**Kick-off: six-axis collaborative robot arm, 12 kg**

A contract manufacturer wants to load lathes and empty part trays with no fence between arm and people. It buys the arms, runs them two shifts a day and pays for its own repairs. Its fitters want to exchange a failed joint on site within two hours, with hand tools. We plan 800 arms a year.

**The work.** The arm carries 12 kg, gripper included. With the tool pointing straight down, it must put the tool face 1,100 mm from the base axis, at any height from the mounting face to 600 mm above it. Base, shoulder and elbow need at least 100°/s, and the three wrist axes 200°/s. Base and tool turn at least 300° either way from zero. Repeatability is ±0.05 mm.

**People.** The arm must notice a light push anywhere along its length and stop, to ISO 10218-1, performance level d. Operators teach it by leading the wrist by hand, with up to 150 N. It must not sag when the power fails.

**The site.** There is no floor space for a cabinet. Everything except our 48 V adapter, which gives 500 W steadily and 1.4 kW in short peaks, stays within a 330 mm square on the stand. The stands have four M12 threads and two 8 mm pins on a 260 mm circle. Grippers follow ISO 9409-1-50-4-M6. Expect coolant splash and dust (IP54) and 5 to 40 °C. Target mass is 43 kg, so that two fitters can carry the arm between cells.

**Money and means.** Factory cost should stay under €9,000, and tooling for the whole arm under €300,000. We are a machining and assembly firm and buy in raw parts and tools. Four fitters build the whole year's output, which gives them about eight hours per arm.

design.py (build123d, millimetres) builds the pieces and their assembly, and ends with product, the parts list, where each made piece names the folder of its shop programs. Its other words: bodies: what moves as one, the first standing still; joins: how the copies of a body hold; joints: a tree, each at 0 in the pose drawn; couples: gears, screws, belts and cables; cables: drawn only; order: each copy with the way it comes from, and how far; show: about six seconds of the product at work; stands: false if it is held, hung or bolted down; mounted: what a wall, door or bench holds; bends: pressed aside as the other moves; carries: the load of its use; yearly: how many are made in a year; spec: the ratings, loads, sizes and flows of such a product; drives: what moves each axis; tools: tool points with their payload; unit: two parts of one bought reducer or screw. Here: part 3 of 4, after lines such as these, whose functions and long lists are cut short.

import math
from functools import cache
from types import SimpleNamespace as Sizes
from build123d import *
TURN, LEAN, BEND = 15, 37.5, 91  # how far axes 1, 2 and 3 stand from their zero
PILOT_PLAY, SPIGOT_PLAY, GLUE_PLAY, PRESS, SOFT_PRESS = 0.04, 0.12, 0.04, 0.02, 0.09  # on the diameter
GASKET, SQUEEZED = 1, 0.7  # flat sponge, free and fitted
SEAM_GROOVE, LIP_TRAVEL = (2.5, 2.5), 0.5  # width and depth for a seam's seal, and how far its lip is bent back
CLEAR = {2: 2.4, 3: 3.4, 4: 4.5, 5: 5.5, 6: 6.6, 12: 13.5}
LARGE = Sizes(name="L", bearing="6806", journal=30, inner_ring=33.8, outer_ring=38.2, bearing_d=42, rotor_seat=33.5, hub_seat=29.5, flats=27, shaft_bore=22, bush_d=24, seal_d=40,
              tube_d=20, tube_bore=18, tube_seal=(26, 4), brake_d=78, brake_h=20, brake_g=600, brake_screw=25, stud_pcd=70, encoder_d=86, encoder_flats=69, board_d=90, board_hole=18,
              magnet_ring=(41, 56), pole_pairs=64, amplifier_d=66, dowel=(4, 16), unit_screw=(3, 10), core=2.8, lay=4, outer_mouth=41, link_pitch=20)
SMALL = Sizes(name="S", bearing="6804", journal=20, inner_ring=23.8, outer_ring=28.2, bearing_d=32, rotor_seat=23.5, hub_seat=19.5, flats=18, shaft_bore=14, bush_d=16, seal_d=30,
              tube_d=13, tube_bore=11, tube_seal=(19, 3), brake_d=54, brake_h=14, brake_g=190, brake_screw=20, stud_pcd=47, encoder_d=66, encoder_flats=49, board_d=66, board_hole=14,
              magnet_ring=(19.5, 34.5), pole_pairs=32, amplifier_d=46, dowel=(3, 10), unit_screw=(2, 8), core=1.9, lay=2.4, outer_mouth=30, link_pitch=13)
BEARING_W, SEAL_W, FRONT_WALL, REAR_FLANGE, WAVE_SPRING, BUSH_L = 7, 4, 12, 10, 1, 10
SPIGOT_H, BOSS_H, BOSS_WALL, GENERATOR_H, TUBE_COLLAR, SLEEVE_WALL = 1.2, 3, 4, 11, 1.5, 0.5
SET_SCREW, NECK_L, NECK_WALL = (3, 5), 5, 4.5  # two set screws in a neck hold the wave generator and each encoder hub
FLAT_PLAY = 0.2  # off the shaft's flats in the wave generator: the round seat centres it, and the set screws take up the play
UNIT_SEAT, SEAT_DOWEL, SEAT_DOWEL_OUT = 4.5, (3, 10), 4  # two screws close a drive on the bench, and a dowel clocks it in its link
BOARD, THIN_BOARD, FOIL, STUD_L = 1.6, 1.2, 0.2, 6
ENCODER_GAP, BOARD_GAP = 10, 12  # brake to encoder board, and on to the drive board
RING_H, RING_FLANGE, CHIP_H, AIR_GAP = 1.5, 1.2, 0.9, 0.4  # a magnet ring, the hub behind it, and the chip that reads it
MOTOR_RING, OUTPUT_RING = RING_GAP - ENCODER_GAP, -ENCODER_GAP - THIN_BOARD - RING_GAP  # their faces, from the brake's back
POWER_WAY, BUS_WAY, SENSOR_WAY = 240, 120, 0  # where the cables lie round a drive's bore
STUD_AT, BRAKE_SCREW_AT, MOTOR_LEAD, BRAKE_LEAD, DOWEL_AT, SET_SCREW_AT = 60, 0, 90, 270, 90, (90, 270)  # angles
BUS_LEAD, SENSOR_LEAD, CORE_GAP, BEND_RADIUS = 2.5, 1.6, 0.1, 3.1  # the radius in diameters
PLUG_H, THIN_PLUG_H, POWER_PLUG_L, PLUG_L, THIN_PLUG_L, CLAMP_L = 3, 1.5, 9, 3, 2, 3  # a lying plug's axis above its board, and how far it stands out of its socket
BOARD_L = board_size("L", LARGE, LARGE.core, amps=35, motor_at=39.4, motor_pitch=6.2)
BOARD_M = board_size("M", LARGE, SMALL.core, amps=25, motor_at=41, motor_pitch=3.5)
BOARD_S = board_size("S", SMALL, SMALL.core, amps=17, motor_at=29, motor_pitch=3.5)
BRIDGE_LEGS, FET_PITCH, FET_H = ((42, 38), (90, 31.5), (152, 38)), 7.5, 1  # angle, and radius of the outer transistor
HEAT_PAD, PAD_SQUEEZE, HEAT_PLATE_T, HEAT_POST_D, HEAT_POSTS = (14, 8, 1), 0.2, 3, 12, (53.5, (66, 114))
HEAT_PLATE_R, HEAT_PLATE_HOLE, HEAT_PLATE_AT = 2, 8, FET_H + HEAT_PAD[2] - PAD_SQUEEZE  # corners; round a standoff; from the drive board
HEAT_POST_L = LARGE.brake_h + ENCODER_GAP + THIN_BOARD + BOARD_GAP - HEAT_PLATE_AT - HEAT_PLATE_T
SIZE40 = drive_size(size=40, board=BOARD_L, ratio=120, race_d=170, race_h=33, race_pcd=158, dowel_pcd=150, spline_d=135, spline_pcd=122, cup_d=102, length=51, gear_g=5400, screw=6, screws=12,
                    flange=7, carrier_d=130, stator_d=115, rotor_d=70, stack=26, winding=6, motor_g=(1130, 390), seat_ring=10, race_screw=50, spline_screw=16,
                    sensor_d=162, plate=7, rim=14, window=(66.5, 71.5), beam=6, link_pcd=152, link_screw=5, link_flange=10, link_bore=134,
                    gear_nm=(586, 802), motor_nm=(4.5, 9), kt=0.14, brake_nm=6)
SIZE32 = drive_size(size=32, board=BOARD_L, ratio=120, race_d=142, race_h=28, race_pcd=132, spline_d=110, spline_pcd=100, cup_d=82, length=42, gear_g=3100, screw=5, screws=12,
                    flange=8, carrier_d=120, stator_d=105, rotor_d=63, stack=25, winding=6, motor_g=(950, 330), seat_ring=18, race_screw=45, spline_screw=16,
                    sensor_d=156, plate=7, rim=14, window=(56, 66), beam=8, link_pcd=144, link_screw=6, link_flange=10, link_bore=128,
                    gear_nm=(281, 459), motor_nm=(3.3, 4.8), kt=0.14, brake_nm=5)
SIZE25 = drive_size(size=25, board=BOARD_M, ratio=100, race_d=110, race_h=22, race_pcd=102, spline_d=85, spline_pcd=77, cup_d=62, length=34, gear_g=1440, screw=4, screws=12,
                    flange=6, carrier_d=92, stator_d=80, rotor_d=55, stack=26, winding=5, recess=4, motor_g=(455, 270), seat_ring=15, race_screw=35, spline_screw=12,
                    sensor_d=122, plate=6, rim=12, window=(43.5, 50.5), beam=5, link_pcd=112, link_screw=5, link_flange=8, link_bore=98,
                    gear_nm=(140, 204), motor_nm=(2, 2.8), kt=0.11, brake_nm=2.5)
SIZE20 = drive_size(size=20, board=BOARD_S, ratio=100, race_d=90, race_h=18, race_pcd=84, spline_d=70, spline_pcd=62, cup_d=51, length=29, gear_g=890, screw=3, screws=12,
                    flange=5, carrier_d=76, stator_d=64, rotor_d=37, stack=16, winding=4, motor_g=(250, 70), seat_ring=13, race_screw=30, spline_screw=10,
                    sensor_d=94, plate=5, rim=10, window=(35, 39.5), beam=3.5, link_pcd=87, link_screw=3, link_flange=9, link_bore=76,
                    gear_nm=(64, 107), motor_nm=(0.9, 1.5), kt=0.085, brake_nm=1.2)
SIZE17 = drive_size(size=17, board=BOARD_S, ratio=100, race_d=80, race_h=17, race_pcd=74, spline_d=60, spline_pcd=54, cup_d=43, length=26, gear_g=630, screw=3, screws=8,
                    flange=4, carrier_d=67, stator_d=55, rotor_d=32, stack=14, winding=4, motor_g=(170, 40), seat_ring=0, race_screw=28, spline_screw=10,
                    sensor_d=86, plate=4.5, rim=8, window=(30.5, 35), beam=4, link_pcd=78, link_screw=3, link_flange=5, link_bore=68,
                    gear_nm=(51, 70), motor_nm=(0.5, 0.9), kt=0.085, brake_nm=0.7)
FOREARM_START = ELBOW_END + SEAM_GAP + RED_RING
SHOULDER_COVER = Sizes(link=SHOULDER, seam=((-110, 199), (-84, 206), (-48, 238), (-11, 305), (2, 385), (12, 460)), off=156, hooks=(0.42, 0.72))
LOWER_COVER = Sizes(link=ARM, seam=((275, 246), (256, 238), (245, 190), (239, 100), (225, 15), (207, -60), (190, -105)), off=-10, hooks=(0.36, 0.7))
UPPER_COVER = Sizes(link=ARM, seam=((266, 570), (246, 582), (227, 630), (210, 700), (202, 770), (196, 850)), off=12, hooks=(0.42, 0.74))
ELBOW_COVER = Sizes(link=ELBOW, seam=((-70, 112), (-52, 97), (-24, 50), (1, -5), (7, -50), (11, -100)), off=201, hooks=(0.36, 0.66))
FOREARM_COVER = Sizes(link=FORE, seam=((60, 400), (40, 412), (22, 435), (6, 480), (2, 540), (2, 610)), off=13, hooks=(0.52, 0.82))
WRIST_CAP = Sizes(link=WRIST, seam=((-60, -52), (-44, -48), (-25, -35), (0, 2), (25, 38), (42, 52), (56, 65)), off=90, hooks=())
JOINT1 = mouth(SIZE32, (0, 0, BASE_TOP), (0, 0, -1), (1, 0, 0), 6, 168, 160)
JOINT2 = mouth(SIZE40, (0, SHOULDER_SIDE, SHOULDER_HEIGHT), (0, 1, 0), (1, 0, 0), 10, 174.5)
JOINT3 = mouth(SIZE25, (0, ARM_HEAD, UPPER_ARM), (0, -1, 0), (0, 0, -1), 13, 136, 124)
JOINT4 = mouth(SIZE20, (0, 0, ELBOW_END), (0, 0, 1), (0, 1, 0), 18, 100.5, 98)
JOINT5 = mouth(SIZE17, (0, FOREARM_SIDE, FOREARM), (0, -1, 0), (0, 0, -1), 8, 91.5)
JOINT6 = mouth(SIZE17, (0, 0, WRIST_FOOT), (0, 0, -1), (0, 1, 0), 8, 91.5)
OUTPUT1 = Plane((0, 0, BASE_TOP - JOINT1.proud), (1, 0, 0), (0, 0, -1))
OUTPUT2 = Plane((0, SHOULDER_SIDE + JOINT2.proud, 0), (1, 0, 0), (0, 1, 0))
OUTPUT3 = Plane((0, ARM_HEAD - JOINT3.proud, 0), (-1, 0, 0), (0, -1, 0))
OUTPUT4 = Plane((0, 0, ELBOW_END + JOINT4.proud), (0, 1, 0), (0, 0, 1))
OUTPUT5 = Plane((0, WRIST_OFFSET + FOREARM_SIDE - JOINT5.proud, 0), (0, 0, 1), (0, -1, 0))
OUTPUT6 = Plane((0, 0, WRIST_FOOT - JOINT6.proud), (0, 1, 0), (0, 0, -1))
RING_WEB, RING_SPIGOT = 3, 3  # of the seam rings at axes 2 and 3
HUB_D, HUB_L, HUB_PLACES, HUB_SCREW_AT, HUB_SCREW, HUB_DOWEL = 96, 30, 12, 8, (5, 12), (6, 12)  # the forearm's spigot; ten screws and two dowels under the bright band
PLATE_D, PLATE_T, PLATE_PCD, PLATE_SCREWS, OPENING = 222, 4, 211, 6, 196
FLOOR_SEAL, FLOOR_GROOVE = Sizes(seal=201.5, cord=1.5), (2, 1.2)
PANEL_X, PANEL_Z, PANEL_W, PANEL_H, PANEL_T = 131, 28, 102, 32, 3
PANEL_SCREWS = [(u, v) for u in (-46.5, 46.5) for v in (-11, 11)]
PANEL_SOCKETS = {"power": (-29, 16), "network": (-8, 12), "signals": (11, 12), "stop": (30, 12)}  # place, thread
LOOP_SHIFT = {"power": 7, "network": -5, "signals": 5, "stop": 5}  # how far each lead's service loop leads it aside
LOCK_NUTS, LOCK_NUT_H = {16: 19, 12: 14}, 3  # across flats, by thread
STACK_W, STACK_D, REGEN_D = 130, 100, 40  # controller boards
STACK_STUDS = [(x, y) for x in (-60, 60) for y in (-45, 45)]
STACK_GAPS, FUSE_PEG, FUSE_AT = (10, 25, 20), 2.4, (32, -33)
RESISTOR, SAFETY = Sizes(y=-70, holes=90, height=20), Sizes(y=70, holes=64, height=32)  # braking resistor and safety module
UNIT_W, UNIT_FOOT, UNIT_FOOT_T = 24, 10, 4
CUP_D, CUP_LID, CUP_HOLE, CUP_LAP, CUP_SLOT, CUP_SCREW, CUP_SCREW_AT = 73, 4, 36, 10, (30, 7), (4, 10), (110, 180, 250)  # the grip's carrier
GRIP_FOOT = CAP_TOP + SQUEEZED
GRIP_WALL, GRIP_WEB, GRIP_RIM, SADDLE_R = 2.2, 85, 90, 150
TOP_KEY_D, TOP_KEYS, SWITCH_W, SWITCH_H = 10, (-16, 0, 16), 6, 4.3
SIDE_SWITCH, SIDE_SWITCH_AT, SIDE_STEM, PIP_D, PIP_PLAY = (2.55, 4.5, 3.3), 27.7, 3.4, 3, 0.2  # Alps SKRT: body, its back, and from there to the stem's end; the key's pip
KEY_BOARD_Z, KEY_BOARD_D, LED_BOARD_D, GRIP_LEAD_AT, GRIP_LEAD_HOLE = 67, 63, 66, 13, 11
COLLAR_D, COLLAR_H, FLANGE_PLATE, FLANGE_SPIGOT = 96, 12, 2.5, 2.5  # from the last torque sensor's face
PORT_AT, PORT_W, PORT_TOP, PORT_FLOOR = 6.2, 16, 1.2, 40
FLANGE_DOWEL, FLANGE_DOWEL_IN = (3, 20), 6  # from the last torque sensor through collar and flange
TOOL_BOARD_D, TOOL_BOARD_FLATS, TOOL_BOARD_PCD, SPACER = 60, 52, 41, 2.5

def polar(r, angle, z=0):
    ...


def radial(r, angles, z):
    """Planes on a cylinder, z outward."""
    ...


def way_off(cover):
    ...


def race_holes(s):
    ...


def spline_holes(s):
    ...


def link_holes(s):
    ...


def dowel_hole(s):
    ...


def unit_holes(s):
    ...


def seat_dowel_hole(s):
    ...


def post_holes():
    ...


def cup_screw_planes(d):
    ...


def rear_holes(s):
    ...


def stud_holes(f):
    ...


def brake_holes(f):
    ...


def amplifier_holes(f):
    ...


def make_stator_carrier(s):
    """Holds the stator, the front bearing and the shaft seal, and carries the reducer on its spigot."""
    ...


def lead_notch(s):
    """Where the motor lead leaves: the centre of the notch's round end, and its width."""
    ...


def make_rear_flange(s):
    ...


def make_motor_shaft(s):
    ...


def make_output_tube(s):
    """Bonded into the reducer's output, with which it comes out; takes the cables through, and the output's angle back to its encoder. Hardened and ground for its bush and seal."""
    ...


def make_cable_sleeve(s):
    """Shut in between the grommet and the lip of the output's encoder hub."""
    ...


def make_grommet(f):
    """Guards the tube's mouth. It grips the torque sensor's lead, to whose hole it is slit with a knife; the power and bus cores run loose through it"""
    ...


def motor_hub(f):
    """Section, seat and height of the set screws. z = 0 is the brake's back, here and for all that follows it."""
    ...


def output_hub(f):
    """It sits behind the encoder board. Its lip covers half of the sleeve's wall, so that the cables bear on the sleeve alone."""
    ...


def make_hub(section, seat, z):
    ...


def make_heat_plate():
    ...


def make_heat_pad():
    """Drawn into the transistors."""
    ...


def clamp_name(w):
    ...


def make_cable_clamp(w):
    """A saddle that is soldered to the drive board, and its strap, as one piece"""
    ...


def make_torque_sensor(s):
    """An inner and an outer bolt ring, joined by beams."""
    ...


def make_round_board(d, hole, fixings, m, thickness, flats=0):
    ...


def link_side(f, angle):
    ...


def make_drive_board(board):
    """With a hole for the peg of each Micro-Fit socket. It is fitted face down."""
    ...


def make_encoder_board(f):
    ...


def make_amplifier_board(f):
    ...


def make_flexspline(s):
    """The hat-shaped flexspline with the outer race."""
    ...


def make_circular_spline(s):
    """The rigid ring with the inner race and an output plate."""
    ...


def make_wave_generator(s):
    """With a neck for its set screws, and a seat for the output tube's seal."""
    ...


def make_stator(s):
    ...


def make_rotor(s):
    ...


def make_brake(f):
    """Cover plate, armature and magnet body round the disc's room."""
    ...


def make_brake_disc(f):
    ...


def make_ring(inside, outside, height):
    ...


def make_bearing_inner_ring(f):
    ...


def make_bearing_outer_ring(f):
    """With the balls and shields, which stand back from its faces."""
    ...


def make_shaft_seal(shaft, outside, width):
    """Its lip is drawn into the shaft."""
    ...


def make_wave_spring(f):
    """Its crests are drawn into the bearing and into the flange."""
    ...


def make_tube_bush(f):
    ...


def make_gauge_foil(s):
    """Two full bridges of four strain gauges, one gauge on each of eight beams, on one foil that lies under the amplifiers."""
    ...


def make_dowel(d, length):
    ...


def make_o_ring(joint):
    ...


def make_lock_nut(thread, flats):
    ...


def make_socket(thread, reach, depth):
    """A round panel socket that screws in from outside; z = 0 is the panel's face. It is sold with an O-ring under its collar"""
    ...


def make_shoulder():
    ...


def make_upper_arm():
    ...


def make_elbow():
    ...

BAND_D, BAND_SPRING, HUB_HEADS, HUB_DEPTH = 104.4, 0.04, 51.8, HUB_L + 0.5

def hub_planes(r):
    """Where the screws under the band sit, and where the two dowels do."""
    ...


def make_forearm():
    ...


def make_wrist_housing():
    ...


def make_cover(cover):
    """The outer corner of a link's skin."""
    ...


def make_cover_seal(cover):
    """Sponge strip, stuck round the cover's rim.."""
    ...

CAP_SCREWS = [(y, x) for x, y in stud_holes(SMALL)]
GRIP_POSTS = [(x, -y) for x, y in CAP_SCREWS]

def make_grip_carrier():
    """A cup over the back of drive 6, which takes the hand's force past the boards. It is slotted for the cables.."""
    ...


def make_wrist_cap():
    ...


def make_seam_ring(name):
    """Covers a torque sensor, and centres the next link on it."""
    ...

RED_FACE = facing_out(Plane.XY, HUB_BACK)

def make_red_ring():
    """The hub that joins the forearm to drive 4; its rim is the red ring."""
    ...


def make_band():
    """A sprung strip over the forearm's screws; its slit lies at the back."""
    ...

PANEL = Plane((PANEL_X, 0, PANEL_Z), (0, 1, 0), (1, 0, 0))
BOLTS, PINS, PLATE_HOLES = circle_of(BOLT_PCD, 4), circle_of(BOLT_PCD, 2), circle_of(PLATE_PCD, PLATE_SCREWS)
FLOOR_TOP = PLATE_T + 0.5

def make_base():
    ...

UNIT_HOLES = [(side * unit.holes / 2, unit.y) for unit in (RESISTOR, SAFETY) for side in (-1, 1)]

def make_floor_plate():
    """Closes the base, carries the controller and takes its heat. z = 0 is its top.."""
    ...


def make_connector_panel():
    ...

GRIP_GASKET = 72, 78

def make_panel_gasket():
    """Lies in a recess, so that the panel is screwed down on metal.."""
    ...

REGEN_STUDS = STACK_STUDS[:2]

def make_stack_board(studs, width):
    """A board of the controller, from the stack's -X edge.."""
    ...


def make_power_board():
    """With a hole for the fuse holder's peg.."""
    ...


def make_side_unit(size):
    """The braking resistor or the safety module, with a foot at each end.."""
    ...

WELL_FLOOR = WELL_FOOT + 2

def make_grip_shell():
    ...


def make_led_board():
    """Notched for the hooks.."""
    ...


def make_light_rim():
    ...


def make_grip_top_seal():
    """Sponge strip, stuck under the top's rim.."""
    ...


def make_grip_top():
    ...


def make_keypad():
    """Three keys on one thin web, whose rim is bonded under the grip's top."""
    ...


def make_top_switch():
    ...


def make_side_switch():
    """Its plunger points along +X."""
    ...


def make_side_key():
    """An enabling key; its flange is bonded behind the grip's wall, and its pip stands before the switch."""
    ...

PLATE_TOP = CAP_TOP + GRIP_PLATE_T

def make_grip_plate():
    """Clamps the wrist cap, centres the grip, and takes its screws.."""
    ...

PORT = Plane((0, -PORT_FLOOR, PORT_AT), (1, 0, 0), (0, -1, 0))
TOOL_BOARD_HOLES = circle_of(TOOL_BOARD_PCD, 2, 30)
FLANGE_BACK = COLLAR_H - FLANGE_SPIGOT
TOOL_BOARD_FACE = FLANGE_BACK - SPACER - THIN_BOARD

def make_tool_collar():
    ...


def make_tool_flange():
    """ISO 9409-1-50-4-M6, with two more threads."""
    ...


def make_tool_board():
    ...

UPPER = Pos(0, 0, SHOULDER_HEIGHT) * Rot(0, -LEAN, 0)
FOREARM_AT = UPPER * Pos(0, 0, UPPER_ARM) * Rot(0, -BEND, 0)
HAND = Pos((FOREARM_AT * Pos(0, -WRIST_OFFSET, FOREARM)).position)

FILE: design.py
FRAMES = {"base": Rot(0, 0, TURN), "shoulder": Pos(), "upper arm": UPPER, "elbow": FOREARM_AT, "forearm": FOREARM_AT, "wrist": HAND, "tool": HAND}
FLIP = Rot(180, 0, 0)

places, bodies, joins, order, screws = {}, {body: [] for body in FRAMES}, [], [], {}


def put(piece, body, at):
    """Places a copy, and gives its name."""
    places.setdefault(piece, []).append(at)
    bodies.setdefault(body, []).append(name := f"{piece}-{len(places[piece])}")
    return name


def point(at, *xyz):
    return [round(v, 3) for v in (at * Pos(*xyz)).position]


def way(at, *xyz):
    return [round(v, 6) for v in (at * Pos(*xyz)).position - at.position]


def step(names, at, travel):
    """These copies come from the +z of a place."""
    return {"put": [names] if isinstance(names, str) else names, "from": way(at, 0, 0, 1), "travel": travel}


def group(name, first, *steps):
    order.append({"group": name, "steps": [{"put": [first]}, *steps]})
    return "@" + name


def screwed(kind, m, length, body, at, holes, z, travel, flip=False):
    """Screws whose heads bear at z of a place, and look along its +z or, flipped, its -z."""
    piece, turn = f"{kind} M{m}x{length}", FLIP if flip else Pos()
    screws[piece] = kind, m, length
    return step([put(piece, body, at * Pos(x, y, z) * turn) for x, y in holes], at * turn, travel)


def set_screws(body, at, across, z):
    """Two set screws, whose tips are so far apart."""
    return [screwed("Set screw", *SET_SCREW, body, at * plane.location, [(0, 0)], SET_SCREW[1], 12) for plane in radial(across / 2, SET_SCREW_AT, z)]


def joined(name, other, how):
    joins.append([name, other, how])
    return name


AXES = [Sizes(n=n, name=name, joint=joint, s=joint.s, on=on, moves=moves, rubs=rubs + "-1", rotor=f"rotor {n}", fixed=FRAMES[on] * joint.zero.location, face=FRAMES[moves] * output.location, sense=sense, span=span,
              speed=speed, limit=limit)
        for n, (name, joint, output, on, moves, rubs, sense, span, speed, limit) in enumerate((
            ("base", JOINT1, OUTPUT1, "shoulder", "base", "Base", -1, (TURN - 360, TURN + 360), 120, 400),
            ("shoulder", JOINT2, OUTPUT2, "shoulder", "upper arm", "Shoulder ring", -1, (-170 - LEAN, 170 - LEAN), 120, 400),
            ("elbow", JOINT3, OUTPUT3, "upper arm", "elbow", "Elbow ring", -1, (BEND - 360, BEND + 360), 180, 194),
            ("forearm roll", JOINT4, OUTPUT4, "elbow", "forearm", "Elbow", 1, (-360, 360), 234, 102),
            ("wrist pitch", JOINT5, OUTPUT5, "forearm", "wrist", "Wrist housing", -1, (-180 - LEAN - BEND, 540 - LEAN - BEND), 240, 60),
            ("tool roll", JOINT6, OUTPUT6, "wrist", "tool", "Tool collar", 1, (-360, 360), 240, 60)), 1)]


def encoder(a, name, body, at, hub, across, ring_at):
    """The steps that set a hub, with its magnet ring bonded on, on the motor shaft or the output tube."""
    f, (_, _, z) = a.s.frame, hub
    piece = put(f"{name} encoder hub {f.name}", body, at)
    magnet = joined(put(f"{name} encoder ring {f.name}", body, at * Pos(0, 0, ring_at)), piece, "glue")
    return [step(group(f"{name.lower()} encoder {a.n}", piece, step(magnet, at * FLIP if body == a.rotor else at, 10)), at * FLIP, 30), *set_screws(body, at, across, z)]

def heat_path(a):
    """The steps that put the heat plate on its posts."""
    at, back = a.fixed * Pos(0, 0, a.s.board_face + HEAT_PLATE_AT), a.fixed * FLIP
    plate = put("Heat plate", a.on, at)
    pads = [joined(put("Heat pad", a.on, at * Rot(0, 0, angle) * Pos(r - FET_PITCH / 2, 0, 0)), plate, "glue") for angle, r in BRIDGE_LEGS]
    return [step([put("Heat post", a.on, at * Pos(x, y, HEAT_PLATE_T)) for x, y in post_holes()], back, 50),
            step(group(f"heat plate {a.n}", plate, step(pads, back, 10)), back, 30), screwed("Screw", 4, 50, a.on, at, post_holes(), 0, 60, True)]


def clamped_board(a):
    """A drive board with its three cable clamps."""
    top = a.fixed * Pos(0, 0, a.s.board_face - BOARD)
    board = put(f"Drive board {a.s.board.name}", a.on, top * Pos(0, 0, BOARD) * FLIP)
    clamps = [joined(put(clamp_name(w), a.on, top * Rot(0, 0, w.angle) * Pos(w.clamp, 0, 0) * FLIP), board, "solder") for w in a.s.board.ways.values()]
    return group(f"drive board {a.n}", board, step(clamps, top * FLIP, 10))


def build_drive(a):
    """One drive and its torque sensor, each built on the bench. Reducer, seals, encoders and brake come off again with a hexagon key."""
    s, f, at, n = a.s, a.s.frame, a.fixed, a.n
    a.turning = out = a.face * Pos(0, 0, -s.sensor_face)
    back, brake_back, out_back = at * FLIP, at * Pos(0, 0, s.brake_rear), out * Pos(0, 0, s.brake_rear)
    size, frame, far = f" {s.size}", f" {f.name}", s.length - s.board_face + 30
    carrier, shaft = put("Stator carrier" + size, a.on, at), put("Motor shaft" + size, a.rotor, at)
    a.stator, a.magnets = joined(put("Stator" + size, a.on, at), carrier, "glue"), joined(put("Rotor" + size, a.rotor, at), shaft, "glue")
    front, rear = ([joined(put("Bearing inner ring" + frame, a.rotor, at * Pos(0, 0, z)), shaft, how), put("Bearing outer ring" + frame, a.on, at * Pos(0, 0, z))]
                   for z, how in ((-FRONT_WALL, "glue"), (s.carrier_rear - BEARING_W, "press")))
    joined(front[1], carrier, "glue")
    bush = joined(put("Tube bush" + frame, a.rotor, at * Pos(0, 0, s.shaft_rear)), shaft, "press")
    spindle = group(f"spindle {n}", shaft, step(bush, back, 30), step(a.magnets, back, far), step(front, at, far), step(rear, back, far))
    a.generator, flexspline, spline = put("Wave generator" + size, a.rotor, at), put("Flexspline" + size, a.on, at), put("Circular spline" + size, a.moves, out)
    a.turned = flexspline if a.moves == "base" else spline
    tube = joined(put("Output tube" + size, a.moves, out), spline, "glue")
    a.drive = group(
        f"drive {n}", carrier,
        step(a.stator, back, far),
        step(spindle, back, far),
        step(joined(put("Shaft seal" + frame, a.on, at * Pos(0, 0, SPIGOT_H - SEAL_W)), carrier, "press"), at, far),
        step(put("Wave spring" + frame, a.on, at * Pos(0, 0, s.carrier_rear - BEARING_W - WAVE_SPRING)), back, far),
        step(put("Rear flange" + size, a.on, at), back, far),
        screwed("Screw", 3, 16, a.on, at, rear_holes(s), s.brake_front, 30, True),
        step([put("Brake" + size, a.on, brake_back), put("Brake disc" + size, a.rotor, brake_back)], back, far),
        screwed("Screw", 3, f.brake_screw, a.on, at, brake_holes(f), s.brake_rear, 30, True),
        step(a.generator, at, far),
        *set_screws(a.rotor, at, f.flats - FLAT_PLAY, s.generator_rear + NECK_L / 2),
        step(joined(put("Tube seal" + frame, a.rotor, at * Pos(0, 0, s.shaft_front)), a.generator, "press"), at, 30),
        step([flexspline, spline], at, far),
        screwed("Screw", *f.unit_screw, a.on, at, unit_holes(s), UNIT_SEAT, 50),
        step(tube, at, far),
        step(joined(put("Cable sleeve" + size, a.moves, out), tube, "press"), at, far),
        step(joined(put("Grommet" + frame, a.moves, out * Pos(0, 0, s.grommet_rear)), tube, "press"), at, 30),
        *encoder(a, "Motor", a.rotor, brake_back, motor_hub(f), f.flats, MOTOR_RING),
        screwed("Standoff", 3, ENCODER_GAP, a.on, at, stud_holes(f), s.brake_rear, 30, True),
        step(put("Encoder board" + frame, a.on, at * Pos(0, 0, s.encoder_face) * FLIP), back, 30),
        *encoder(a, "Output", a.moves, out_back, output_hub(f), f.tube_d - GLUE_PLAY, OUTPUT_RING - RING_H),
        screwed("Standoff", 3, BOARD_GAP, a.on, at, stud_holes(f), s.encoder_face - THIN_BOARD, 30, True),
        *(heat_path(a) if s.board is BOARD_L else ()),
        step(clamped_board(a), back, 30),
        screwed("Screw", 3, 6, a.on, at, stud_holes(f), s.board_face - BOARD, 30, True))
    sensor, floor = put("Torque sensor" + size, a.moves, out), s.length + s.plate
    a.sensor = group(
        f"sensor {n}", sensor,
        *([sensor_dowel(a, sensor, out)] if f is LARGE else ()),
        step(joined(put("Gauge foil" + size, a.moves, out * Pos(0, 0, floor)), sensor, "glue"), out, 30),
        step(put("Amplifier board" + frame, a.moves, out * Pos(0, 0, floor + FOIL)), out, 30),
        screwed("Screw", 2, 5, a.moves, out, amplifier_holes(f), floor + FOIL + THIN_BOARD, 30))


def sensor_dowel(a, holder, face):
    """The step that presses in the dowel between a torque sensor and the piece that it carries."""
    f = a.s.frame
    dowel, inside = ("Flange dowel", FLANGE_DOWEL_IN) if a.moves == "tool" else (f"Dowel {f.name}", f.dowel[1] / 2)
    return step(joined(put(dowel, a.moves, a.face * Pos(*dowel_hole(a.s)[0], -inside)), holder, "press"), face, 30)


def seam_seal(a, body, holder, face):
    """The step that bonds a seam's seal into the groove of a face."""
    a.seal = joined(put(f"Seam seal {a.joint.seal:g}", body, face * Pos(0, 0, -SEAM_GROOVE[1])), holder, "glue")
    return step(a.seal, face, 50)


def mount_drive(a):
    """The steps that put a drive into its link, and its torque sensor and seal onto it."""
    s, behind = a.s, not a.s.seat_ring
    dowel = put("Seat dowel", a.on, a.fixed * Pos(*seat_dowel_hole(s)[0], s.race_h - SEAT_DOWEL_OUT if behind else SEAT_DOWEL_OUT - SEAT_DOWEL[1] - s.flange))
    return [step(joined(dowel, LINKS[a.on], "press"), a.fixed, 70),
            step(a.drive, a.fixed * FLIP if behind else a.fixed, 220),
            screwed("Screw", s.screw, s.race_screw, a.on, a.fixed, race_holes(s), -s.flange if behind else s.race_h, 150, behind),
            step(a.sensor, a.face, 50),
            screwed("Screw", s.screw, s.spline_screw, a.moves, a.turning, spline_holes(s), s.length + s.plate, 50),
            *([] if a is A4 else [seam_seal(a, a.on, LINKS[a.on], FRAMES[a.on] * a.joint.face.location)])]


def link_screws(a, length, web=0):
    return screwed("Screw", a.s.link_screw, length, a.moves, a.face, link_holes(a.s), web + a.s.link_flange, 170)


def covered(name, cover, body, link):
    """A cover with its seal, snapped onto its link."""
    off = FRAMES[body] * Plane((0, 0, 0), z_dir=way_off(cover)).location
    shell = joined(put(name, body, FRAMES[body]), link, "snap")
    return step(group(name.lower(), shell, step(joined(put(name + " seal", body, FRAMES[body]), shell, "glue"), off * FLIP, 90)), off, 90)


def with_switches(name, z, switch, spots):
    board = put(name, "wrist", HAND * Pos(0, 0, z))
    return group(name.lower(), board, step([joined(put(switch, "wrist", HAND * Pos(0, 0, z + THIN_BOARD) * at), board, "solder") for at in spots], HAND, 20))


A1, A2, A3, A4, A5, A6 = AXES
for axis in AXES:
    build_drive(axis)
LINKS = {body: put(piece, body, FRAMES[body]) for body, piece in (("base", "Base"), ("shoulder", "Shoulder"), ("upper arm", "Upper arm"), ("elbow", "Elbow"), ("forearm", "Forearm"), ("wrist", "Wrist housing"))}

# The controller, on its floor plate
FLOOR, PANEL_AT = FRAMES["base"] * Pos(0, 0, FLOOR_TOP), FRAMES["base"] * PANEL.location
POWER_Z, MAIN_Z, REGEN_Z = (sum(STACK_GAPS[:k + 1]) + k * BOARD for k in range(3))
controller = group(
    "controller", put("Floor plate", "base", FLOOR),
    step([put("Braking resistor", "base", FLOOR * Pos(0, RESISTOR.y, 0)), put("Safety module", "base", FLOOR * Pos(0, SAFETY.y, 0))], FLOOR, 30),
    screwed("Screw", 3, 8, "base", FLOOR, UNIT_HOLES, UNIT_FOOT_T, 50),
    screwed("Short standoff", 3, STACK_GAPS[0], "base", FLOOR, STACK_STUDS, 0, 50),
    step(put("Power board", "base", FLOOR * Pos(0, 0, POWER_Z)), FLOOR, 50),
    screwed("Standoff", 3, STACK_GAPS[1], "base", FLOOR, STACK_STUDS, POWER_Z + BOARD, 50),
    step(put("Main board", "base", FLOOR * Pos(0, 0, MAIN_Z)), FLOOR, 50),
    screwed("Screw", 3, 6, "base", FLOOR, STACK_STUDS[2:], MAIN_Z + BOARD, 50),
    screwed("Standoff", 3, STACK_GAPS[2], "base", FLOOR, REGEN_STUDS, MAIN_Z + BOARD, 50),
    step(put("Regeneration board", "base", FLOOR * Pos(0, 0, REGEN_Z)), FLOOR, 50),
    screwed("Screw", 3, 6, "base", FLOOR, REGEN_STUDS, REGEN_Z + BOARD, 50))
panel = group("panel", put("Connector panel", "base", PANEL_AT),
              step([put("Power socket" if use == "power" else "Signal socket", "base", PANEL_AT * Pos(at, 0, PANEL_T)) for use, (at, _) in PANEL_SOCKETS.items()], PANEL_AT, 30),
              step([put(f"Lock nut M{thread}", "base", PANEL_AT * Pos(at, 0, 0) * FLIP) for at, thread in PANEL_SOCKETS.values()], PANEL_AT * FLIP, 30))

# Each link with the drives that it carries. The controller is plugged up below the base, on the service loops of its leads, and goes in last.
pedestal = group(
    "pedestal", LINKS["shoulder"], *mount_drive(A1), *mount_drive(A2),
    step(LINKS["base"], A1.face, 60), link_screws(A1, 20),
    step(put("Panel gasket", "base", PANEL_AT * Pos(0, 0, -SQUEEZED)), PANEL_AT, 50), step(panel, PANEL_AT, 50), screwed("Screw", 3, 8, "base", PANEL_AT, PANEL_SCREWS, PANEL_T, 40),
    step(put("Floor seal", "base", FLOOR * Pos(0, 0, FLOOR_GROOVE[1] / 2)), FLOOR * FLIP, 30), step(controller, FLOOR * FLIP, 110), screwed("Sunk screw", 4, 10, "base", FLOOR, PLATE_HOLES, -PLATE_T, 30, True))
upper_arm = group("upper arm", LINKS["upper arm"], *mount_drive(A3))
red_ring = put("Red ring", "forearm", A4.face)
sealed_ring = group("red ring", red_ring, sensor_dowel(A4, red_ring, A4.face * FLIP), seam_seal(A4, "forearm", red_ring, A4.face * RED_FACE.location))
elbow = group("elbow", LINKS["elbow"], *mount_drive(A4), step(sealed_ring, A4.face, 40), link_screws(A4, 16))
forearm = group("forearm", LINKS["forearm"], *mount_drive(A5))
wrist_housing = group("wrist housing", LINKS["wrist"], sensor_dowel(A5, LINKS["wrist"], A5.face * FLIP))

tool_flange = group("tool flange", put("Tool flange", "tool", A6.face),
                    step([put("Spacer", "tool", A6.face * Pos(x, y, FLANGE_BACK) * FLIP) for x, y in TOOL_BOARD_HOLES], A6.face * FLIP, 30),
                    step(put("Tool board", "tool", A6.face * Pos(0, 0, FLANGE_BACK - SPACER) * FLIP), A6.face * FLIP, 30),
                    screwed("Screw", 2, 8, "tool", A6.face, TOOL_BOARD_HOLES, TOOL_BOARD_FACE, 30, True))
tool_collar = put("Tool collar", "tool", A6.face)
collar = group("collar", tool_collar, sensor_dowel(A6, tool_collar, A6.face), step(put("Tool socket", "tool", A6.face * PORT.location), A6.face * PORT.location, 30))

grip_plate = put("Grip plate", "wrist", HAND)
key_board = with_switches("Key board", KEY_BOARD_Z, "Enabling switch", [Rot(0, 0, turn) * Pos(SIDE_SWITCH_AT, 0, 0) for turn in (0, 180)])
grip_shell = put("Grip shell", "wrist", HAND)
grip = group("grip", grip_shell, *[{"put": [joined(put("Side key", "wrist", HAND * Rot(0, 0, turn)), grip_shell, "glue")], "path": [way(HAND * Rot(0, 0, turn), -4.2, 0, 0), [0, 0, -40]]} for turn in (0, 180)])
led_board = with_switches("LED board", GRIP_WEB, "Top switch", [Pos(x, 0, 0) for x in TOP_KEYS])
light_rim = joined(put("Light rim", "wrist", HAND), grip_shell, "glue")
dome = joined(put("Grip top", "wrist", HAND), grip_shell, "snap")
grip_top = group("grip top", dome, step([joined(put(piece, "wrist", HAND), dome, "glue") for piece in ("Keypad", "Grip top seal")], HAND * FLIP, 30))
cap = put("Wrist cap", "wrist", HAND)
wrist_cap = group("wrist cap", cap, step(joined(put("Wrist cap seal", "wrist", HAND), cap, "glue"), HAND * FLIP, 130))

COVERS = {"Shoulder cover": (SHOULDER_COVER, "shoulder"), "Lower arm cover": (LOWER_COVER, "upper arm"), "Upper arm cover": (UPPER_COVER, "upper arm"),
          "Elbow cover": (ELBOW_COVER, "elbow"), "Forearm cover": (FOREARM_COVER, "forearm")}
line = [
    {"put": [pedestal]},
    step(put("Shoulder ring", "upper arm", A2.face), A2.face, 50), step(upper_arm, A2.face, 50), link_screws(A2, 25, RING_WEB),
    step(put("Elbow ring", "elbow", A3.face), A3.face, 50), step(elbow, A3.face, 50), link_screws(A3, 20, RING_WEB),
    step(forearm, A4.face, 50),
    *[step(joined(put("Hub dowel", "forearm", FOREARM_AT * plane.offset(-HUB_DOWEL[1]).location), red_ring, "press"), FOREARM_AT * plane.location, 20) for plane in hub_planes(HUB_HEADS)[1]],
    *[screwed("Sunk screw", *HUB_SCREW, "forearm", FOREARM_AT * plane.location, [(0, 0)], -0.1, 20) for plane in hub_planes(HUB_HEADS)[0]],
    {"put": [joined(put("Bright band", "forearm", FOREARM_AT * Pos(0, 0, FOREARM_START) * Rot(0, 0, 90)), LINKS["forearm"], "clamp")], "in_place": "opened"},
    step(wrist_housing, A5.face, 50), link_screws(A5, 12), *mount_drive(A6),
    step(collar, A6.face, 40), step(tool_flange, A6.face, 40), screwed("Sunk screw", 3, 20, "tool", A6.face, link_holes(SIZE17), COLLAR_H + FLANGE_PLATE, 40),
    step(put("Grip carrier", "wrist", A6.fixed), HAND, 90), *[screwed("Sunk screw", *CUP_SCREW, "wrist", A6.fixed * plane.location, [(0, 0)], -0.1, 20) for plane in cup_screw_planes(CUP_D)],
    step(wrist_cap, HAND, 130), step(grip_plate, HAND, 30), screwed("Screw", 3, 10, "wrist", HAND, CAP_SCREWS, PLATE_TOP, 30),
    step(put("Grip gasket", "wrist", HAND * Pos(0, 0, GRIP_FOOT) * FLIP), HAND, 30), step(key_board, HAND, 30), step(grip, HAND, 40), screwed("Tapping screw", 2, 9.5, "wrist", HAND, GRIP_POSTS, WELL_FLOOR, 40),
    step(led_board, HAND, 30), step(light_rim, HAND, 30), step(grip_top, HAND, 30),
    *[covered(name, cover, body, LINKS[body]) for name, (cover, body) in COVERS.items()]]


# ================================================================ Cables
UPRIGHT_PLUG, UPRIGHT_POWER = 4.3, 10  # height of a standing socket
JUMPER_ENDS = -9, 5  # on the encoder board, and on the drive board
LAY_TURN, LAY_STEPS = 180, 8  # in a tube the cores are laid half a turn round and back, which is more slack than a whole turn of the joint takes up
STACK_EDGE, SIDE_EDGE = STACK_W / 2 - 1.5, STACK_D / 2 - 1.5  # of the controller's sockets
ARM_OUTLET, CONTROL_PLUG, REGEN_PLUG, SAFETY_PLUG, RESISTOR_PLUG, THERMOSTAT_PLUG, BUS_PLUG = 1.5, -15, 15, -42, -45, 48, (-12, 38)
TOOL_MOUTH, TOOL_OUTLET, OUTLET_Z = 16, (4, 3 - TOOL_BOARD_FLATS / 2), TOOL_BOARD_FACE - THIN_PLUG_H


def jumper_at(f):
    return f.magnet_ring[1] / 2 + 6


def loop_end(use):
    return PANEL_SOCKETS[use][0] + LOOP_SHIFT[use]


def lead_ring(f):
    """The radius at which the motor leads pass the brake, and the brake lead reaches the drive board."""
    return f.board_d / 2 - 3.5


def amplifier_mouth(f):
    return f.tube_d / 2 + BOSS_WALL + 1


def lead(d, finish, *corners):
    """A cable along straight runs, with its corners bent. A corner is (body, place, point)."""
    spots = [(body, (at * Pos(*xyz)).position) for body, at, xyz in corners]
    runs = [(b - a).normalized() for (_, a), (_, b) in zip(spots, spots[1:])]
    through, r = [(*spots[0], runs[0])], BEND_RADIUS * d
    for (body, p), before, after in zip(spots[1:], runs, runs[1:]):
        angle = math.radians(before.get_angle(after))
        if angle < 0.1:
            through.append((body, p, (before + after).normalized()))
            continue
        start, side, steps = p - before * r * math.tan(angle / 2), (after - before * before.dot(after)).normalized(), math.ceil(angle / 0.42)
        through += [(body, start + before * r * math.sin(t) + side * r * (1 - math.cos(t)), before * math.cos(t) + side * math.sin(t)) for k in range(steps + 1) for t in [angle * k / steps]]
    through.append((*spots[-1], runs[-1]))
    return {"d": d, "finish": finish, "through": [[body, [round(v, 2) for v in p], [round(v, 4) for v in run]] for body, p, run in through]}


def on(body, *points, at=None):
    return [(body, at or FRAMES[body], p) for p in points]


def through_bore(a, use, side, *beyond_face):
    """One core from a drive board's inner socket through its clamp, slack along the output tube, and so far past the torque sensor's face."""
    s, w = a.s, a.s.board.ways[use]
    z, start, end = s.board_face - BOARD - w.height, s.tube_rear + 4, s.grommet_rear - 2
    x, y, _ = (a.fixed.inverse() * a.face * Pos(1, 0, 0)).position
    corners = on(a.on, (w.mouth, side, z), (w.lay, side, z), at=a.fixed * Rot(0, 0, w.angle))
    for t in (k / LAY_STEPS for k in range(LAY_STEPS + 1)):
        turn = w.angle + LAY_TURN * math.sin(math.pi * t) ** 2 + t * math.degrees(math.atan2(y, x))
        corners += on(a.on if t < 0.5 else a.moves, (w.lay, side, start + (end - start) * t), at=a.fixed * Rot(0, 0, turn))
    return corners + on(a.moves, *[(w.lay, side, past) for past in beyond_face], at=a.face * Rot(0, 0, w.angle))


def to_rim(a, use, side, run):
    """The last straight run of a core into a drive board's outer socket."""
    f = a.s.frame
    y, z = link_side(f, a.s.board.ways[use].angle) + side, a.s.board_face - BOARD - PLUG_H
    return on(a.on, (f.outer_mouth + run, y, z), (f.outer_mouth, y, z), at=a.fixed)


def drive_leads(a):
    """Motor, brake, encoders and torque sensor to their drive board."""
    s, f, board = a.s, a.s.frame, a.s.board
    r, x, amplifier, (first, last) = lead_ring(f), jumper_at(f), s.plate + FOIL + THIN_BOARD + THIN_PLUG_H - s.rim, JUMPER_ENDS
    low, high, rim, pitch = s.encoder_face - THIN_BOARD - THIN_PLUG_H, s.board_face + THIN_PLUG_H, f.amplifier_d / 2, f.core + CORE_GAP
    phases = [[(lead_notch(s)[0], k * pitch, s.stator_rear), (r, k * pitch, s.brake_front + 1), (r, k * board.motor_pitch, s.brake_rear), (board.motor_at, k * board.motor_pitch, s.board_face + UPRIGHT_POWER)] for k in (-1, 0, 1)]
    return [*[lead(f.core, "orange plastic", *on(a.on, *phase, at=a.fixed * Rot(0, 0, MOTOR_LEAD))) for phase in phases],
            lead(1.5, "red plastic", *on(a.on, polar(f.brake_d / 2 - 2, BRAKE_LEAD, s.brake_rear), polar(r, BRAKE_LEAD, s.encoder_face + 2), polar(r, BRAKE_LEAD, s.board_face + UPRIGHT_PLUG), at=a.fixed)),
            lead(SENSOR_LEAD, "white plastic", *on(a.on, (x, first, low), (x, first + 3, low), (x, last - 3, high), (x, last, high), at=a.fixed)),
            lead(SENSOR_LEAD, "yellow plastic", *through_bore(a, "sensor", 0, amplifier), *on(a.moves, polar(amplifier_mouth(f), SENSOR_WAY, amplifier), at=a.face)),
            lead(FOIL, "#c9822b plastic", *on(a.moves, (2 - rim, 0, amplifier), (-rim - 1.5, 0, amplifier), (-rim - 1.5, 0, s.plate + FOIL - s.rim), at=a.face))]


def trunk(use, k, finish):
    """One core of the power pair, or the bus, from drive to drive and on to the tool board."""
    large, small, tool = BOARD_L.ways[use], BOARD_S.ways[use], TOOL_BOARD_FACE - PLUG_H
    thick, thin = large.sides[k], small.sides[k]
    return [lead(large.d, finish, *to_rim(A1, use, thick, 20)[::-1], *to_rim(A2, use, thick, 20)),
            lead(large.d, finish, *through_bore(A2, use, thick, 0, 70), *to_rim(A3, use, thick, 80)),
            lead(small.d, finish, *through_bore(A3, use, thin, 0, 30), *to_rim(A4, use, thin, 17)),
            lead(small.d, finish, *through_bore(A4, use, thin, 0, 90), *to_rim(A5, use, thin, 40)),
            lead(small.d, finish, *through_bore(A5, use, thin, 11), *to_rim(A6, use, thin, 13)),
            lead(small.d, finish, *through_bore(A6, use, thin, tool), *on("tool", (TOOL_MOUTH, thin, tool), at=A6.face * Rot(0, 0, small.angle)))]


def arm_supply(k, finish):
    """One core from the power board up to drive 1, by a service loop over the controller."""
    side, z = BOARD_L.ways["power"].sides[k], LOOP_TOP + 3
    y = ARM_OUTLET + side
    return lead(LARGE.core, finish, *through_bore(A1, "power", side, 0, 26 + side), *on("base", (10, SAFETY.y, z - side), (45, SAFETY.y, z - side), (45, y, z - side), (84, y, z - side), (84, y, ON_POWER), (STACK_EDGE, y, ON_POWER)))


def grip_leads(x):
    """One of the two leads that run side by side from drive board 6 to the key board, and on to the LED board."""
    return [lead(1.5, "grey plastic", *on("wrist", (-GRIP_LEAD_AT, x, SIZE17.board_face - BOARD - UPRIGHT_PLUG), at=A6.fixed), *on("wrist", (x, -GRIP_LEAD_AT, KEY_BOARD_Z - UPRIGHT_PLUG))),
            lead(1.5, "grey plastic", *on("wrist", (x, GRIP_LEAD_AT, KEY_BOARD_Z + THIN_BOARD + UPRIGHT_PLUG), (x, GRIP_LEAD_AT, GRIP_WEB - UPRIGHT_PLUG)))]


def from_panel(use, d, finish, z, *end):
    """From a panel socket's back once round a service loop, to the edge of a controller board or to another end."""
    y, aside, (near, far) = PANEL_SOCKETS[use][0], loop_end(use), LOOP_X
    return lead(d, finish, *on("base", (PANEL_BACK, y, PANEL_Z), (near, y, PANEL_Z), (near, y, LOOP_TOP), (far, aside, LOOP_TOP), (far, aside, z), *(end or [(STACK_EDGE, aside, z)])))


def round_edge(d, finish, y, low, high):
    return lead(d, finish, *on("base", (-STACK_EDGE, y, low), (-STACK_EDGE - 15, y, low), (-STACK_EDGE - 15, y, high), (-STACK_EDGE, y, high)))


PANEL_BACK, LOOP_X, LOOP_TOP = PANEL_X + PANEL_T - 14, (70, 108), 71
RESISTOR_END, SAFETY_END = ((unit.holes - UNIT_FOOT) / 2 for unit in (RESISTOR, SAFETY))
ON_POWER, ON_MAIN, ON_REGEN = (FLOOR_TOP + z + BOARD + PLUG_H for z in (POWER_Z, MAIN_Z, REGEN_Z))

# Rails
#   48 V, 10 A as a rule and 30 A at peak, from the maker's adapter: power socket -> power board (30 A fuse, soft start and breaker) -> power pair -> drive boards 1 to 6 -> tool board.
#     To drive 3 the pair is two loose FEP cores of 2.5 mm2 on XT30 plugs. There an 8 A fuse guards the rest, and the controller holds drives 4 to 6 and the tool to that: two cores of 1 mm2, on an XT30 plug at drive 3 and on Micro-Fit plugs in the wrist.
#     Motor phases, as amplitudes: 35 A at drives 1 and 2 on MR60 plugs, 25 A at drive 3 and 17 A at drives 4 to 6 on MR30. At full speed the motors' own voltage is at most 87 % of what the bridges give.
#   24 V, 2 A, from the power board's converter, ahead of the breaker: main board, safety module and, by a resettable fuse, the panel's outlet of 1.5 A.
#   24 V, 1 A, from the tool board's converter, by a resettable fuse: tool socket.
#   5 V and 3.3 V, 0.3 A, from 48 V on each drive board: encoder board; controller, amplifier board, and at drive 6 the grip.
#   12 V on each drive board, from the line STO1 and only while STO2 is high: gate drivers.
#   The bus and the torque sensor's lead are six thin, loose cores each, and are drawn as one
#   Each cable ends at the mouth of its socket, and its plug is left out; a plug too large for a tube is wired after threading
# Loads and inputs
#   Each motor: three half bridges on its drive board, by the orange cores. Each brake, by the red lead: two low-side switches in series there, one on STO1 and one on the drive's controller.
#   Each pair of encoders: encoder board -> white jumper -> drive board, which counts the joint's turns and stores them; with the power off the brake holds them.
#   Each torque sensor: two gauge bridges on one foil -> its flat tail -> an amplifier for each on the amplifier board -> yellow lead -> drive board.
#   Drive boards and tool board: CAN on the blue bus cable, from the main board. Grip keys and light: key board and LED board -> grey leads -> drive board 6.
#   Stop button, enabling switch and brake-release key (on their own lead, outside): stop socket -> safety module -> main board -> STO1 and STO2 in the bus cable.
#     Either line, going low, takes the gate drivers' supply, whatever the motors feed back. STO1 drops the brakes by their own switch; each controller drops its brake when the 12 V fall.
#     Controllers, encoders and the tool keep their supply. While the release key is held, STO1 alone is high: the brake of a chosen axis opens, in a stop too, and the motors stay dead.
#     Each drive reports its 12 V. The safety module listens on the bus, takes the main board's fault line, and opens the breaker if a drive fails to stop.
#     The second processor and bus by which it checks positions and torques once more are left out
#   Braking energy: regeneration board -> braking resistor, whose thermostat opens the breaker. There is no fan: the castings take the heat.
cables = [
    from_panel("power", 6, "black rubber", ON_POWER), from_panel("network", 4, "green plastic", ON_MAIN), from_panel("signals", 4, "grey plastic", ON_MAIN),
    from_panel("stop", 3, "yellow plastic", ON_POWER, (85, loop_end("stop"), ON_POWER), (68, SAFETY.y, ON_POWER), (SAFETY_END, SAFETY.y, ON_POWER)),
    lead(3, "yellow plastic", *on("base", (-SAFETY_END, SAFETY.y, ON_POWER), (SAFETY_PLUG, SAFETY.y, ON_POWER), (SAFETY_PLUG, SIDE_EDGE, ON_POWER))),
    lead(BUS_LEAD, "yellow plastic", *on("base", (-SAFETY_END / 2, SAFETY.y, FLOOR_TOP + SAFETY.height), (-SAFETY_END / 2, SAFETY.y, ON_MAIN), (SAFETY_PLUG, SAFETY.y, ON_MAIN), (SAFETY_PLUG, SIDE_EDGE, ON_MAIN))),
    round_edge(3, "grey plastic", CONTROL_PLUG, ON_POWER, ON_MAIN), round_edge(3.5, "black rubber", REGEN_PLUG, ON_POWER, ON_REGEN),
    lead(3.5, "white plastic", *on("base", (RESISTOR_PLUG, -SIDE_EDGE, ON_REGEN), (RESISTOR_PLUG, RESISTOR.y, ON_REGEN), (-RESISTOR_END - 14, RESISTOR.y, ON_MAIN), (-RESISTOR_END - 14, RESISTOR.y, ON_POWER),
                                   (-RESISTOR_END, RESISTOR.y, ON_POWER))),
    lead(2, "white plastic", *on("base", (RESISTOR_END, RESISTOR.y, ON_POWER), (THERMOSTAT_PLUG, RESISTOR.y, ON_POWER), (THERMOSTAT_PLUG, -SIDE_EDGE, ON_POWER))),
    *[cable for k, finish in enumerate(("red plastic", "black plastic")) for cable in (arm_supply(k, finish), *trunk("power", k, finish))],
    lead(BUS_LEAD, "blue plastic", *through_bore(A1, "bus", 0, 0, 26), *on("base", (25, RESISTOR.y, LOOP_TOP), (BUS_PLUG[0], RESISTOR.y, LOOP_TOP), (*BUS_PLUG, LOOP_TOP - 10), (*BUS_PLUG, ON_MAIN - PLUG_H + UPRIGHT_PLUG))),
    *trunk("bus", 0, "blue plastic"),
    *[cable for a in AXES for cable in drive_leads(a)],
    lead(2.5, "grey plastic", *on("tool", (*TOOL_OUTLET, OUTLET_Z), (TOOL_OUTLET[0], -TOOL_BOARD_FLATS / 2, OUTLET_Z), (0, 8.5 - PORT_FLOOR, PORT_AT), (0, 5.5 - PORT_FLOOR, PORT_AT), at=A6.face)),
    *[cable for x in (-1, 1) for cable in grip_leads(x)]]


def copies(piece, shape):
    return [at * shape for at in places[piece]]


if __name__ == "__main__":
    assembly = Compound(children=[
        *copies("Base", make_base()),  # Base
        *copies("Shoulder", make_shoulder()),  # Shoulder
        *copies("Upper arm", make_upper_arm()),  # Upper arm
        *copies("Elbow", make_elbow()),  # Elbow
        *copies("Forearm", make_forearm()),  # Forearm
        *copies("Wrist housing", make_wrist_housing()),  # Wrist housing
        *copies("Shoulder cover", make_cover(SHOULDER_COVER)),  # Shoulder cover
        *copies("Shoulder cover seal", make_cover_seal(SHOULDER_COVER)),  # Shoulder cover seal
        *copies("Lower arm cover", make_cover(LOWER_COVER)),  # Lower arm cover
        *copies("Lower arm cover seal", make_cover_seal(LOWER_COVER)),  # Lower arm cover seal
        *copies("Upper arm cover", make_cover(UPPER_COVER)),  # Upper arm cover
        *copies("Upper arm cover seal", make_cover_seal(UPPER_COVER)),  # Upper arm cover seal
        *copies("Elbow cover", make_cover(ELBOW_COVER)),  # Elbow cover
        *copies("Elbow cover seal", make_cover_seal(ELBOW_COVER)),  # Elbow cover seal
        *copies("Forearm cover", make_cover(FOREARM_COVER)),  # Forearm cover
        *copies("Forearm cover seal", make_cover_seal(FOREARM_COVER)),  # Forearm cover seal
        *copies("Wrist cap", make_wrist_cap()),  # Wrist cap
        *copies("Wrist cap seal", make_cover_seal(WRIST_CAP)),  # Wrist cap seal
        *copies("Shoulder ring", make_seam_ring("Shoulder ring")),  # Shoulder ring
        *copies("Elbow ring", make_seam_ring("Elbow ring")),  # Elbow ring
        *copies("Bright band", make_band()),  # Bright band
        *copies("Enabling switch", make_side_switch()),  # Enabling switch
        *copies("Red ring", make_red_ring()),  # Red ring
        *copies("Tool collar", make_tool_collar()),  # Tool collar
        *copies("Tool flange", make_tool_flange()),  # Tool flange
        *copies("Grip plate", make_grip_plate()),  # Grip plate
        *copies("Grip shell", make_grip_shell()),  # Grip shell
        *copies("Light rim", make_light_rim()),  # Light rim
        *copies("Grip top", make_grip_top()),  # Grip top
        *copies("Side key", make_side_key()),  # Side key
        *copies("Keypad", make_keypad()),  # Keypad
        *copies("Top switch", make_top_switch()),  # Top switch
        *copies("Floor plate", make_floor_plate()),  # Floor plate
        *copies("Connector panel", make_connector_panel()),  # Connector panel
        *copies("Panel gasket", make_panel_gasket()),  # Panel gasket
        *copies("Grip top seal", make_grip_top_seal()),  # Grip top seal
        *copies("LED board", make_led_board()),  # LED board
        *copies("Key board", make_round_board(KEY_BOARD_D, 0, GRIP_POSTS, 2.2, THIN_BOARD)),  # Key board
        *copies("Tool board", make_tool_board()),  # Tool board

        *copies("Grip gasket", make_ring(*GRIP_GASKET, GASKET)),  # Grip gasket
        *copies("Spacer", make_ring(2.2, 4, SPACER)),  # Spacer
        *copies("Power board", make_power_board()),  # Power board
        *copies("Main board", make_stack_board(STACK_STUDS, STACK_W)),  # Main board
        *copies("Regeneration board", make_stack_board(REGEN_STUDS, REGEN_D)),  # Regeneration board
        *copies("Braking resistor", make_side_unit(RESISTOR)),  # Braking resistor
        *copies("Safety module", make_side_unit(SAFETY)),  # Safety module
        *copies("Power socket", make_socket(16, 11, 14)),  # Power socket
        *copies("Signal socket", make_socket(12, 11, 14)),  # Signal socket
        *copies("Tool socket", make_socket(8, 6.5, 5.5)),  # Tool socket
        *copies("Lock nut M16", make_lock_nut(16, LOCK_NUTS[16])),  # Lock nut M16
        *copies("Lock nut M12", make_lock_nut(12, LOCK_NUTS[12])),  # Lock nut M12
        *copies("Grommet L", make_grommet(LARGE)),  # Grommet L
        *copies("Grommet S", make_grommet(SMALL)),  # Grommet S
        *copies("Grip carrier", make_grip_carrier()),  # Grip carrier
        *copies("Heat plate", make_heat_plate()),  # Heat plate
        *copies("Heat post", make_ring(CLEAR[4], HEAT_POST_D, HEAT_POST_L)),  # Heat post
        *copies("Heat pad", make_heat_pad()),  # Heat pad
        *copies("Cable clamp 2x2.8", make_cable_clamp(BOARD_L.ways["power"])),  # Cable clamp 2x2.8
        *copies("Cable clamp 2x1.9", make_cable_clamp(BOARD_S.ways["power"])),  # Cable clamp 2x1.9
        *copies("Cable clamp 1x2.5", make_cable_clamp(BOARD_S.ways["bus"])),  # Cable clamp 1x2.5
        *copies("Cable clamp 1x1.6", make_cable_clamp(BOARD_S.ways["sensor"])),  # Cable clamp 1x1.6
        *copies("Seat dowel", make_dowel(*SEAT_DOWEL)),  # Seat dowel
        *copies("Hub dowel", make_dowel(*HUB_DOWEL)),  # Hub dowel
        *copies("Flange dowel", make_dowel(*FLANGE_DOWEL)),  # Flange dowel
        *copies("Floor seal", make_o_ring(FLOOR_SEAL)),  # Floor seal
        *copies("Brake 40", make_brake(SIZE40.frame)),  # Brake 40
        *copies("Brake disc 40", make_brake_disc(SIZE40.frame)),  # Brake disc 40
        *copies("Stator carrier 40", make_stator_carrier(SIZE40)),  # Stator carrier 40
        *copies("Rear flange 40", make_rear_flange(SIZE40)),  # Rear flange 40
        *copies("Motor shaft 40", make_motor_shaft(SIZE40)),  # Motor shaft 40
        *copies("Output tube 40", make_output_tube(SIZE40)),  # Output tube 40
        *copies("Cable sleeve 40", make_cable_sleeve(SIZE40)),  # Cable sleeve 40
        *copies("Torque sensor 40", make_torque_sensor(SIZE40)),  # Torque sensor 40
        *copies("Stator 40", make_stator(SIZE40)),  # Stator 40
        *copies("Rotor 40", make_rotor(SIZE40)),  # Rotor 40
        *copies("Flexspline 40", make_flexspline(SIZE40)),  # Flexspline 40
        *copies("Circular spline 40", make_circular_spline(SIZE40)),  # Circular spline 40
        *copies("Wave generator 40", make_wave_generator(SIZE40)),  # Wave generator 40
        *copies("Gauge foil 40", make_gauge_foil(SIZE40)),  # Gauge foil 40
        *copies("Brake 32", make_brake(SIZE32.frame)),  # Brake 32
        *copies("Brake disc 32", make_brake_disc(SIZE32.frame)),  # Brake disc 32
        *copies("Stator carrier 32", make_stator_carrier(SIZE32)),  # Stator carrier 32
        *copies("Rear flange 32", make_rear_flange(SIZE32)),  # Rear flange 32
        *copies("Motor shaft 32", make_motor_shaft(SIZE32)),  # Motor shaft 32
        *copies("Output tube 32", make_output_tube(SIZE32)),  # Output tube 32
        *copies("Cable sleeve 32", make_cable_sleeve(SIZE32)),  # Cable sleeve 32
        *copies("Torque sensor 32", make_torque_sensor(SIZE32)),  # Torque sensor 32
        *copies("Stator 32", make_stator(SIZE32)),  # Stator 32
        *copies("Rotor 32", make_rotor(SIZE32)),  # Rotor 32
        *copies("Flexspline 32", make_flexspline(SIZE32)),  # Flexspline 32
        *copies("Circular spline 32", make_circular_spline(SIZE32)),  # Circular spline 32
        *copies("Wave generator 32", make_wave_generator(SIZE32)),  # Wave generator 32
        *copies("Gauge foil 32", make_gauge_foil(SIZE32)),  # Gauge foil 32
        *copies("Brake 25", make_brake(SIZE25.frame)),  # Brake 25
        *copies("Brake disc 25", make_brake_disc(SIZE25.frame)),  # Brake disc 25
        *copies("Stator carrier 25", make_stator_carrier(SIZE25)),  # Stator carrier 25
        *copies("Rear flange 25", make_rear_flange(SIZE25)),  # Rear flange 25
        *copies("Motor shaft 25", make_motor_shaft(SIZE25)),  # Motor shaft 25
        *copies("Output tube 25", make_output_tube(SIZE25)),  # Output tube 25
        *copies("Cable sleeve 25", make_cable_sleeve(SIZE25)),  # Cable sleeve 25
        *copies("Torque sensor 25", make_torque_sensor(SIZE25)),  # Torque sensor 25
        *copies("Stator 25", make_stator(SIZE25)),  # Stator 25
        *copies("Rotor 25", make_rotor(SIZE25)),  # Rotor 25
        *copies("Flexspline 25", make_flexspline(SIZE25)),  # Flexspline 25
        *copies("Circular spline 25", make_circular_spline(SIZE25)),  # Circular spline 25
        *copies("Wave generator 25", make_wave_generator(SIZE25)),  # Wave generator 25
        *copies("Gauge foil 25", make_gauge_foil(SIZE25)),  # Gauge foil 25
        *copies("Brake 20", make_brake(SIZE20.frame)),  # Brake 20
        *copies("Brake disc 20", make_brake_disc(SIZE20.frame)),  # Brake disc 20
        *copies("Stator carrier 20", make_stator_carrier(SIZE20)),  # Stator carrier 20
        *copies("Rear flange 20", make_rear_flange(SIZE20)),  # Rear flange 20
        *copies("Motor shaft 20", make_motor_shaft(SIZE20)),  # Motor shaft 20
        *copies("Output tube 20", make_output_tube(SIZE20)),  # Output tube 20
        *copies("Cable sleeve 20", make_cable_sleeve(SIZE20)),  # Cable sleeve 20
        *copies("Torque sensor 20", make_torque_sensor(SIZE20)),  # Torque sensor 20
        *copies("Stator 20", make_stator(SIZE20)),  # Stator 20
        *copies("Rotor 20", make_rotor(SIZE20)),  # Rotor 20
        *copies("Flexspline 20", make_flexspline(SIZE20)),  # Flexspline 20
        *copies("Circular spline 20", make_circular_spline(SIZE20)),  # Circular spline 20
        *copies("Wave generator 20", make_wave_generator(SIZE20)),  # Wave generator 20
        *copies("Gauge foil 20", make_gauge_foil(SIZE20)),  # Gauge foil 20
        *copies("Brake 17", make_brake(SIZE17.frame)),  # Brake 17
        *copies("Brake disc 17", make_brake_disc(SIZE17.frame)),  # Brake disc 17
        *copies("Stator carrier 17", make_stator_carrier(SIZE17)),  # Stator carrier 17
        *copies("Rear flange 17", make_rear_flange(SIZE17)),  # Rear flange 17
        *copies("Motor shaft 17", make_motor_shaft(SIZE17)),  # Motor shaft 17
        *copies("Output tube 17", make_output_tube(SIZE17)),  # Output tube 17
        *copies("Cable sleeve 17", make_cable_sleeve(SIZE17)),  # Cable sleeve 17
        *copies("Torque sensor 17", make_torque_sensor(SIZE17)),  # Torque sensor 17
        *copies("Stator 17", make_stator(SIZE17)),  # Stator 17
        *copies("Rotor 17", make_rotor(SIZE17)),  # Rotor 17
        *copies("Flexspline 17", make_flexspline(SIZE17)),  # Flexspline 17
        *copies("Circular spline 17", make_circular_spline(SIZE17)),  # Circular spline 17
        *copies("Wave generator 17", make_wave_generator(SIZE17)),  # Wave generator 17
        *copies("Gauge foil 17", make_gauge_foil(SIZE17)),  # Gauge foil 17
        *copies("Drive board L", make_drive_board(BOARD_L)),  # Drive board L
        *copies("Drive board M", make_drive_board(BOARD_M)),  # Drive board M
        *copies("Encoder board L", make_encoder_board(LARGE)),  # Encoder board L
        *copies("Amplifier board L", make_amplifier_board(LARGE)),  # Amplifier board L
        *copies("Bearing inner ring L", make_bearing_inner_ring(LARGE)),  # Bearing inner ring L
        *copies("Bearing outer ring L", make_bearing_outer_ring(LARGE)),  # Bearing outer ring L
        *copies("Shaft seal L", make_shaft_seal(LARGE.journal, LARGE.seal_d, SEAL_W)),  # Shaft seal L
        *copies("Tube seal L", make_shaft_seal(LARGE.tube_d, *LARGE.tube_seal)),  # Tube seal L
        *copies("Wave spring L", make_wave_spring(LARGE)),  # Wave spring L
        *copies("Tube bush L", make_tube_bush(LARGE)),  # Tube bush L
        *copies("Motor encoder hub L", make_hub(*motor_hub(LARGE))),  # Motor encoder hub L
        *copies("Output encoder hub L", make_hub(*output_hub(LARGE))),  # Output encoder hub L
        *copies("Motor encoder ring L", make_ring(*LARGE.magnet_ring, RING_H)),  # Motor encoder ring L
        *copies("Output encoder ring L", make_ring(*LARGE.magnet_ring, RING_H)),  # Output encoder ring L
        *copies("Dowel L", make_dowel(*LARGE.dowel)),  # Dowel L
        *copies("Drive board S", make_drive_board(BOARD_S)),  # Drive board S
        *copies("Encoder board S", make_encoder_board(SMALL)),  # Encoder board S
        *copies("Amplifier board S", make_amplifier_board(SMALL)),  # Amplifier board S
        *copies("Bearing inner ring S", make_bearing_inner_ring(SMALL)),  # Bearing inner ring S
        *copies("Bearing outer ring S", make_bearing_outer_ring(SMALL)),  # Bearing outer ring S
        *copies("Shaft seal S", make_shaft_seal(SMALL.journal, SMALL.seal_d, SEAL_W)),  # Shaft seal S
        *copies("Tube seal S", make_shaft_seal(SMALL.tube_d, *SMALL.tube_seal)),  # Tube seal S
        *copies("Wave spring S", make_wave_spring(SMALL)),  # Wave spring S
        *copies("Tube bush S", make_tube_bush(SMALL)),  # Tube bush S
        *copies("Motor encoder hub S", make_hub(*motor_hub(SMALL))),  # Motor encoder hub S
        *copies("Output encoder hub S", make_hub(*output_hub(SMALL))),  # Output encoder hub S
        *copies("Motor encoder ring S", make_ring(*SMALL.magnet_ring, RING_H)),  # Motor encoder ring S
        *copies("Output encoder ring S", make_ring(*SMALL.magnet_ring, RING_H)),  # Output encoder ring S
        *copies("Dowel S", make_dowel(*SMALL.dowel)),  # Dowel S
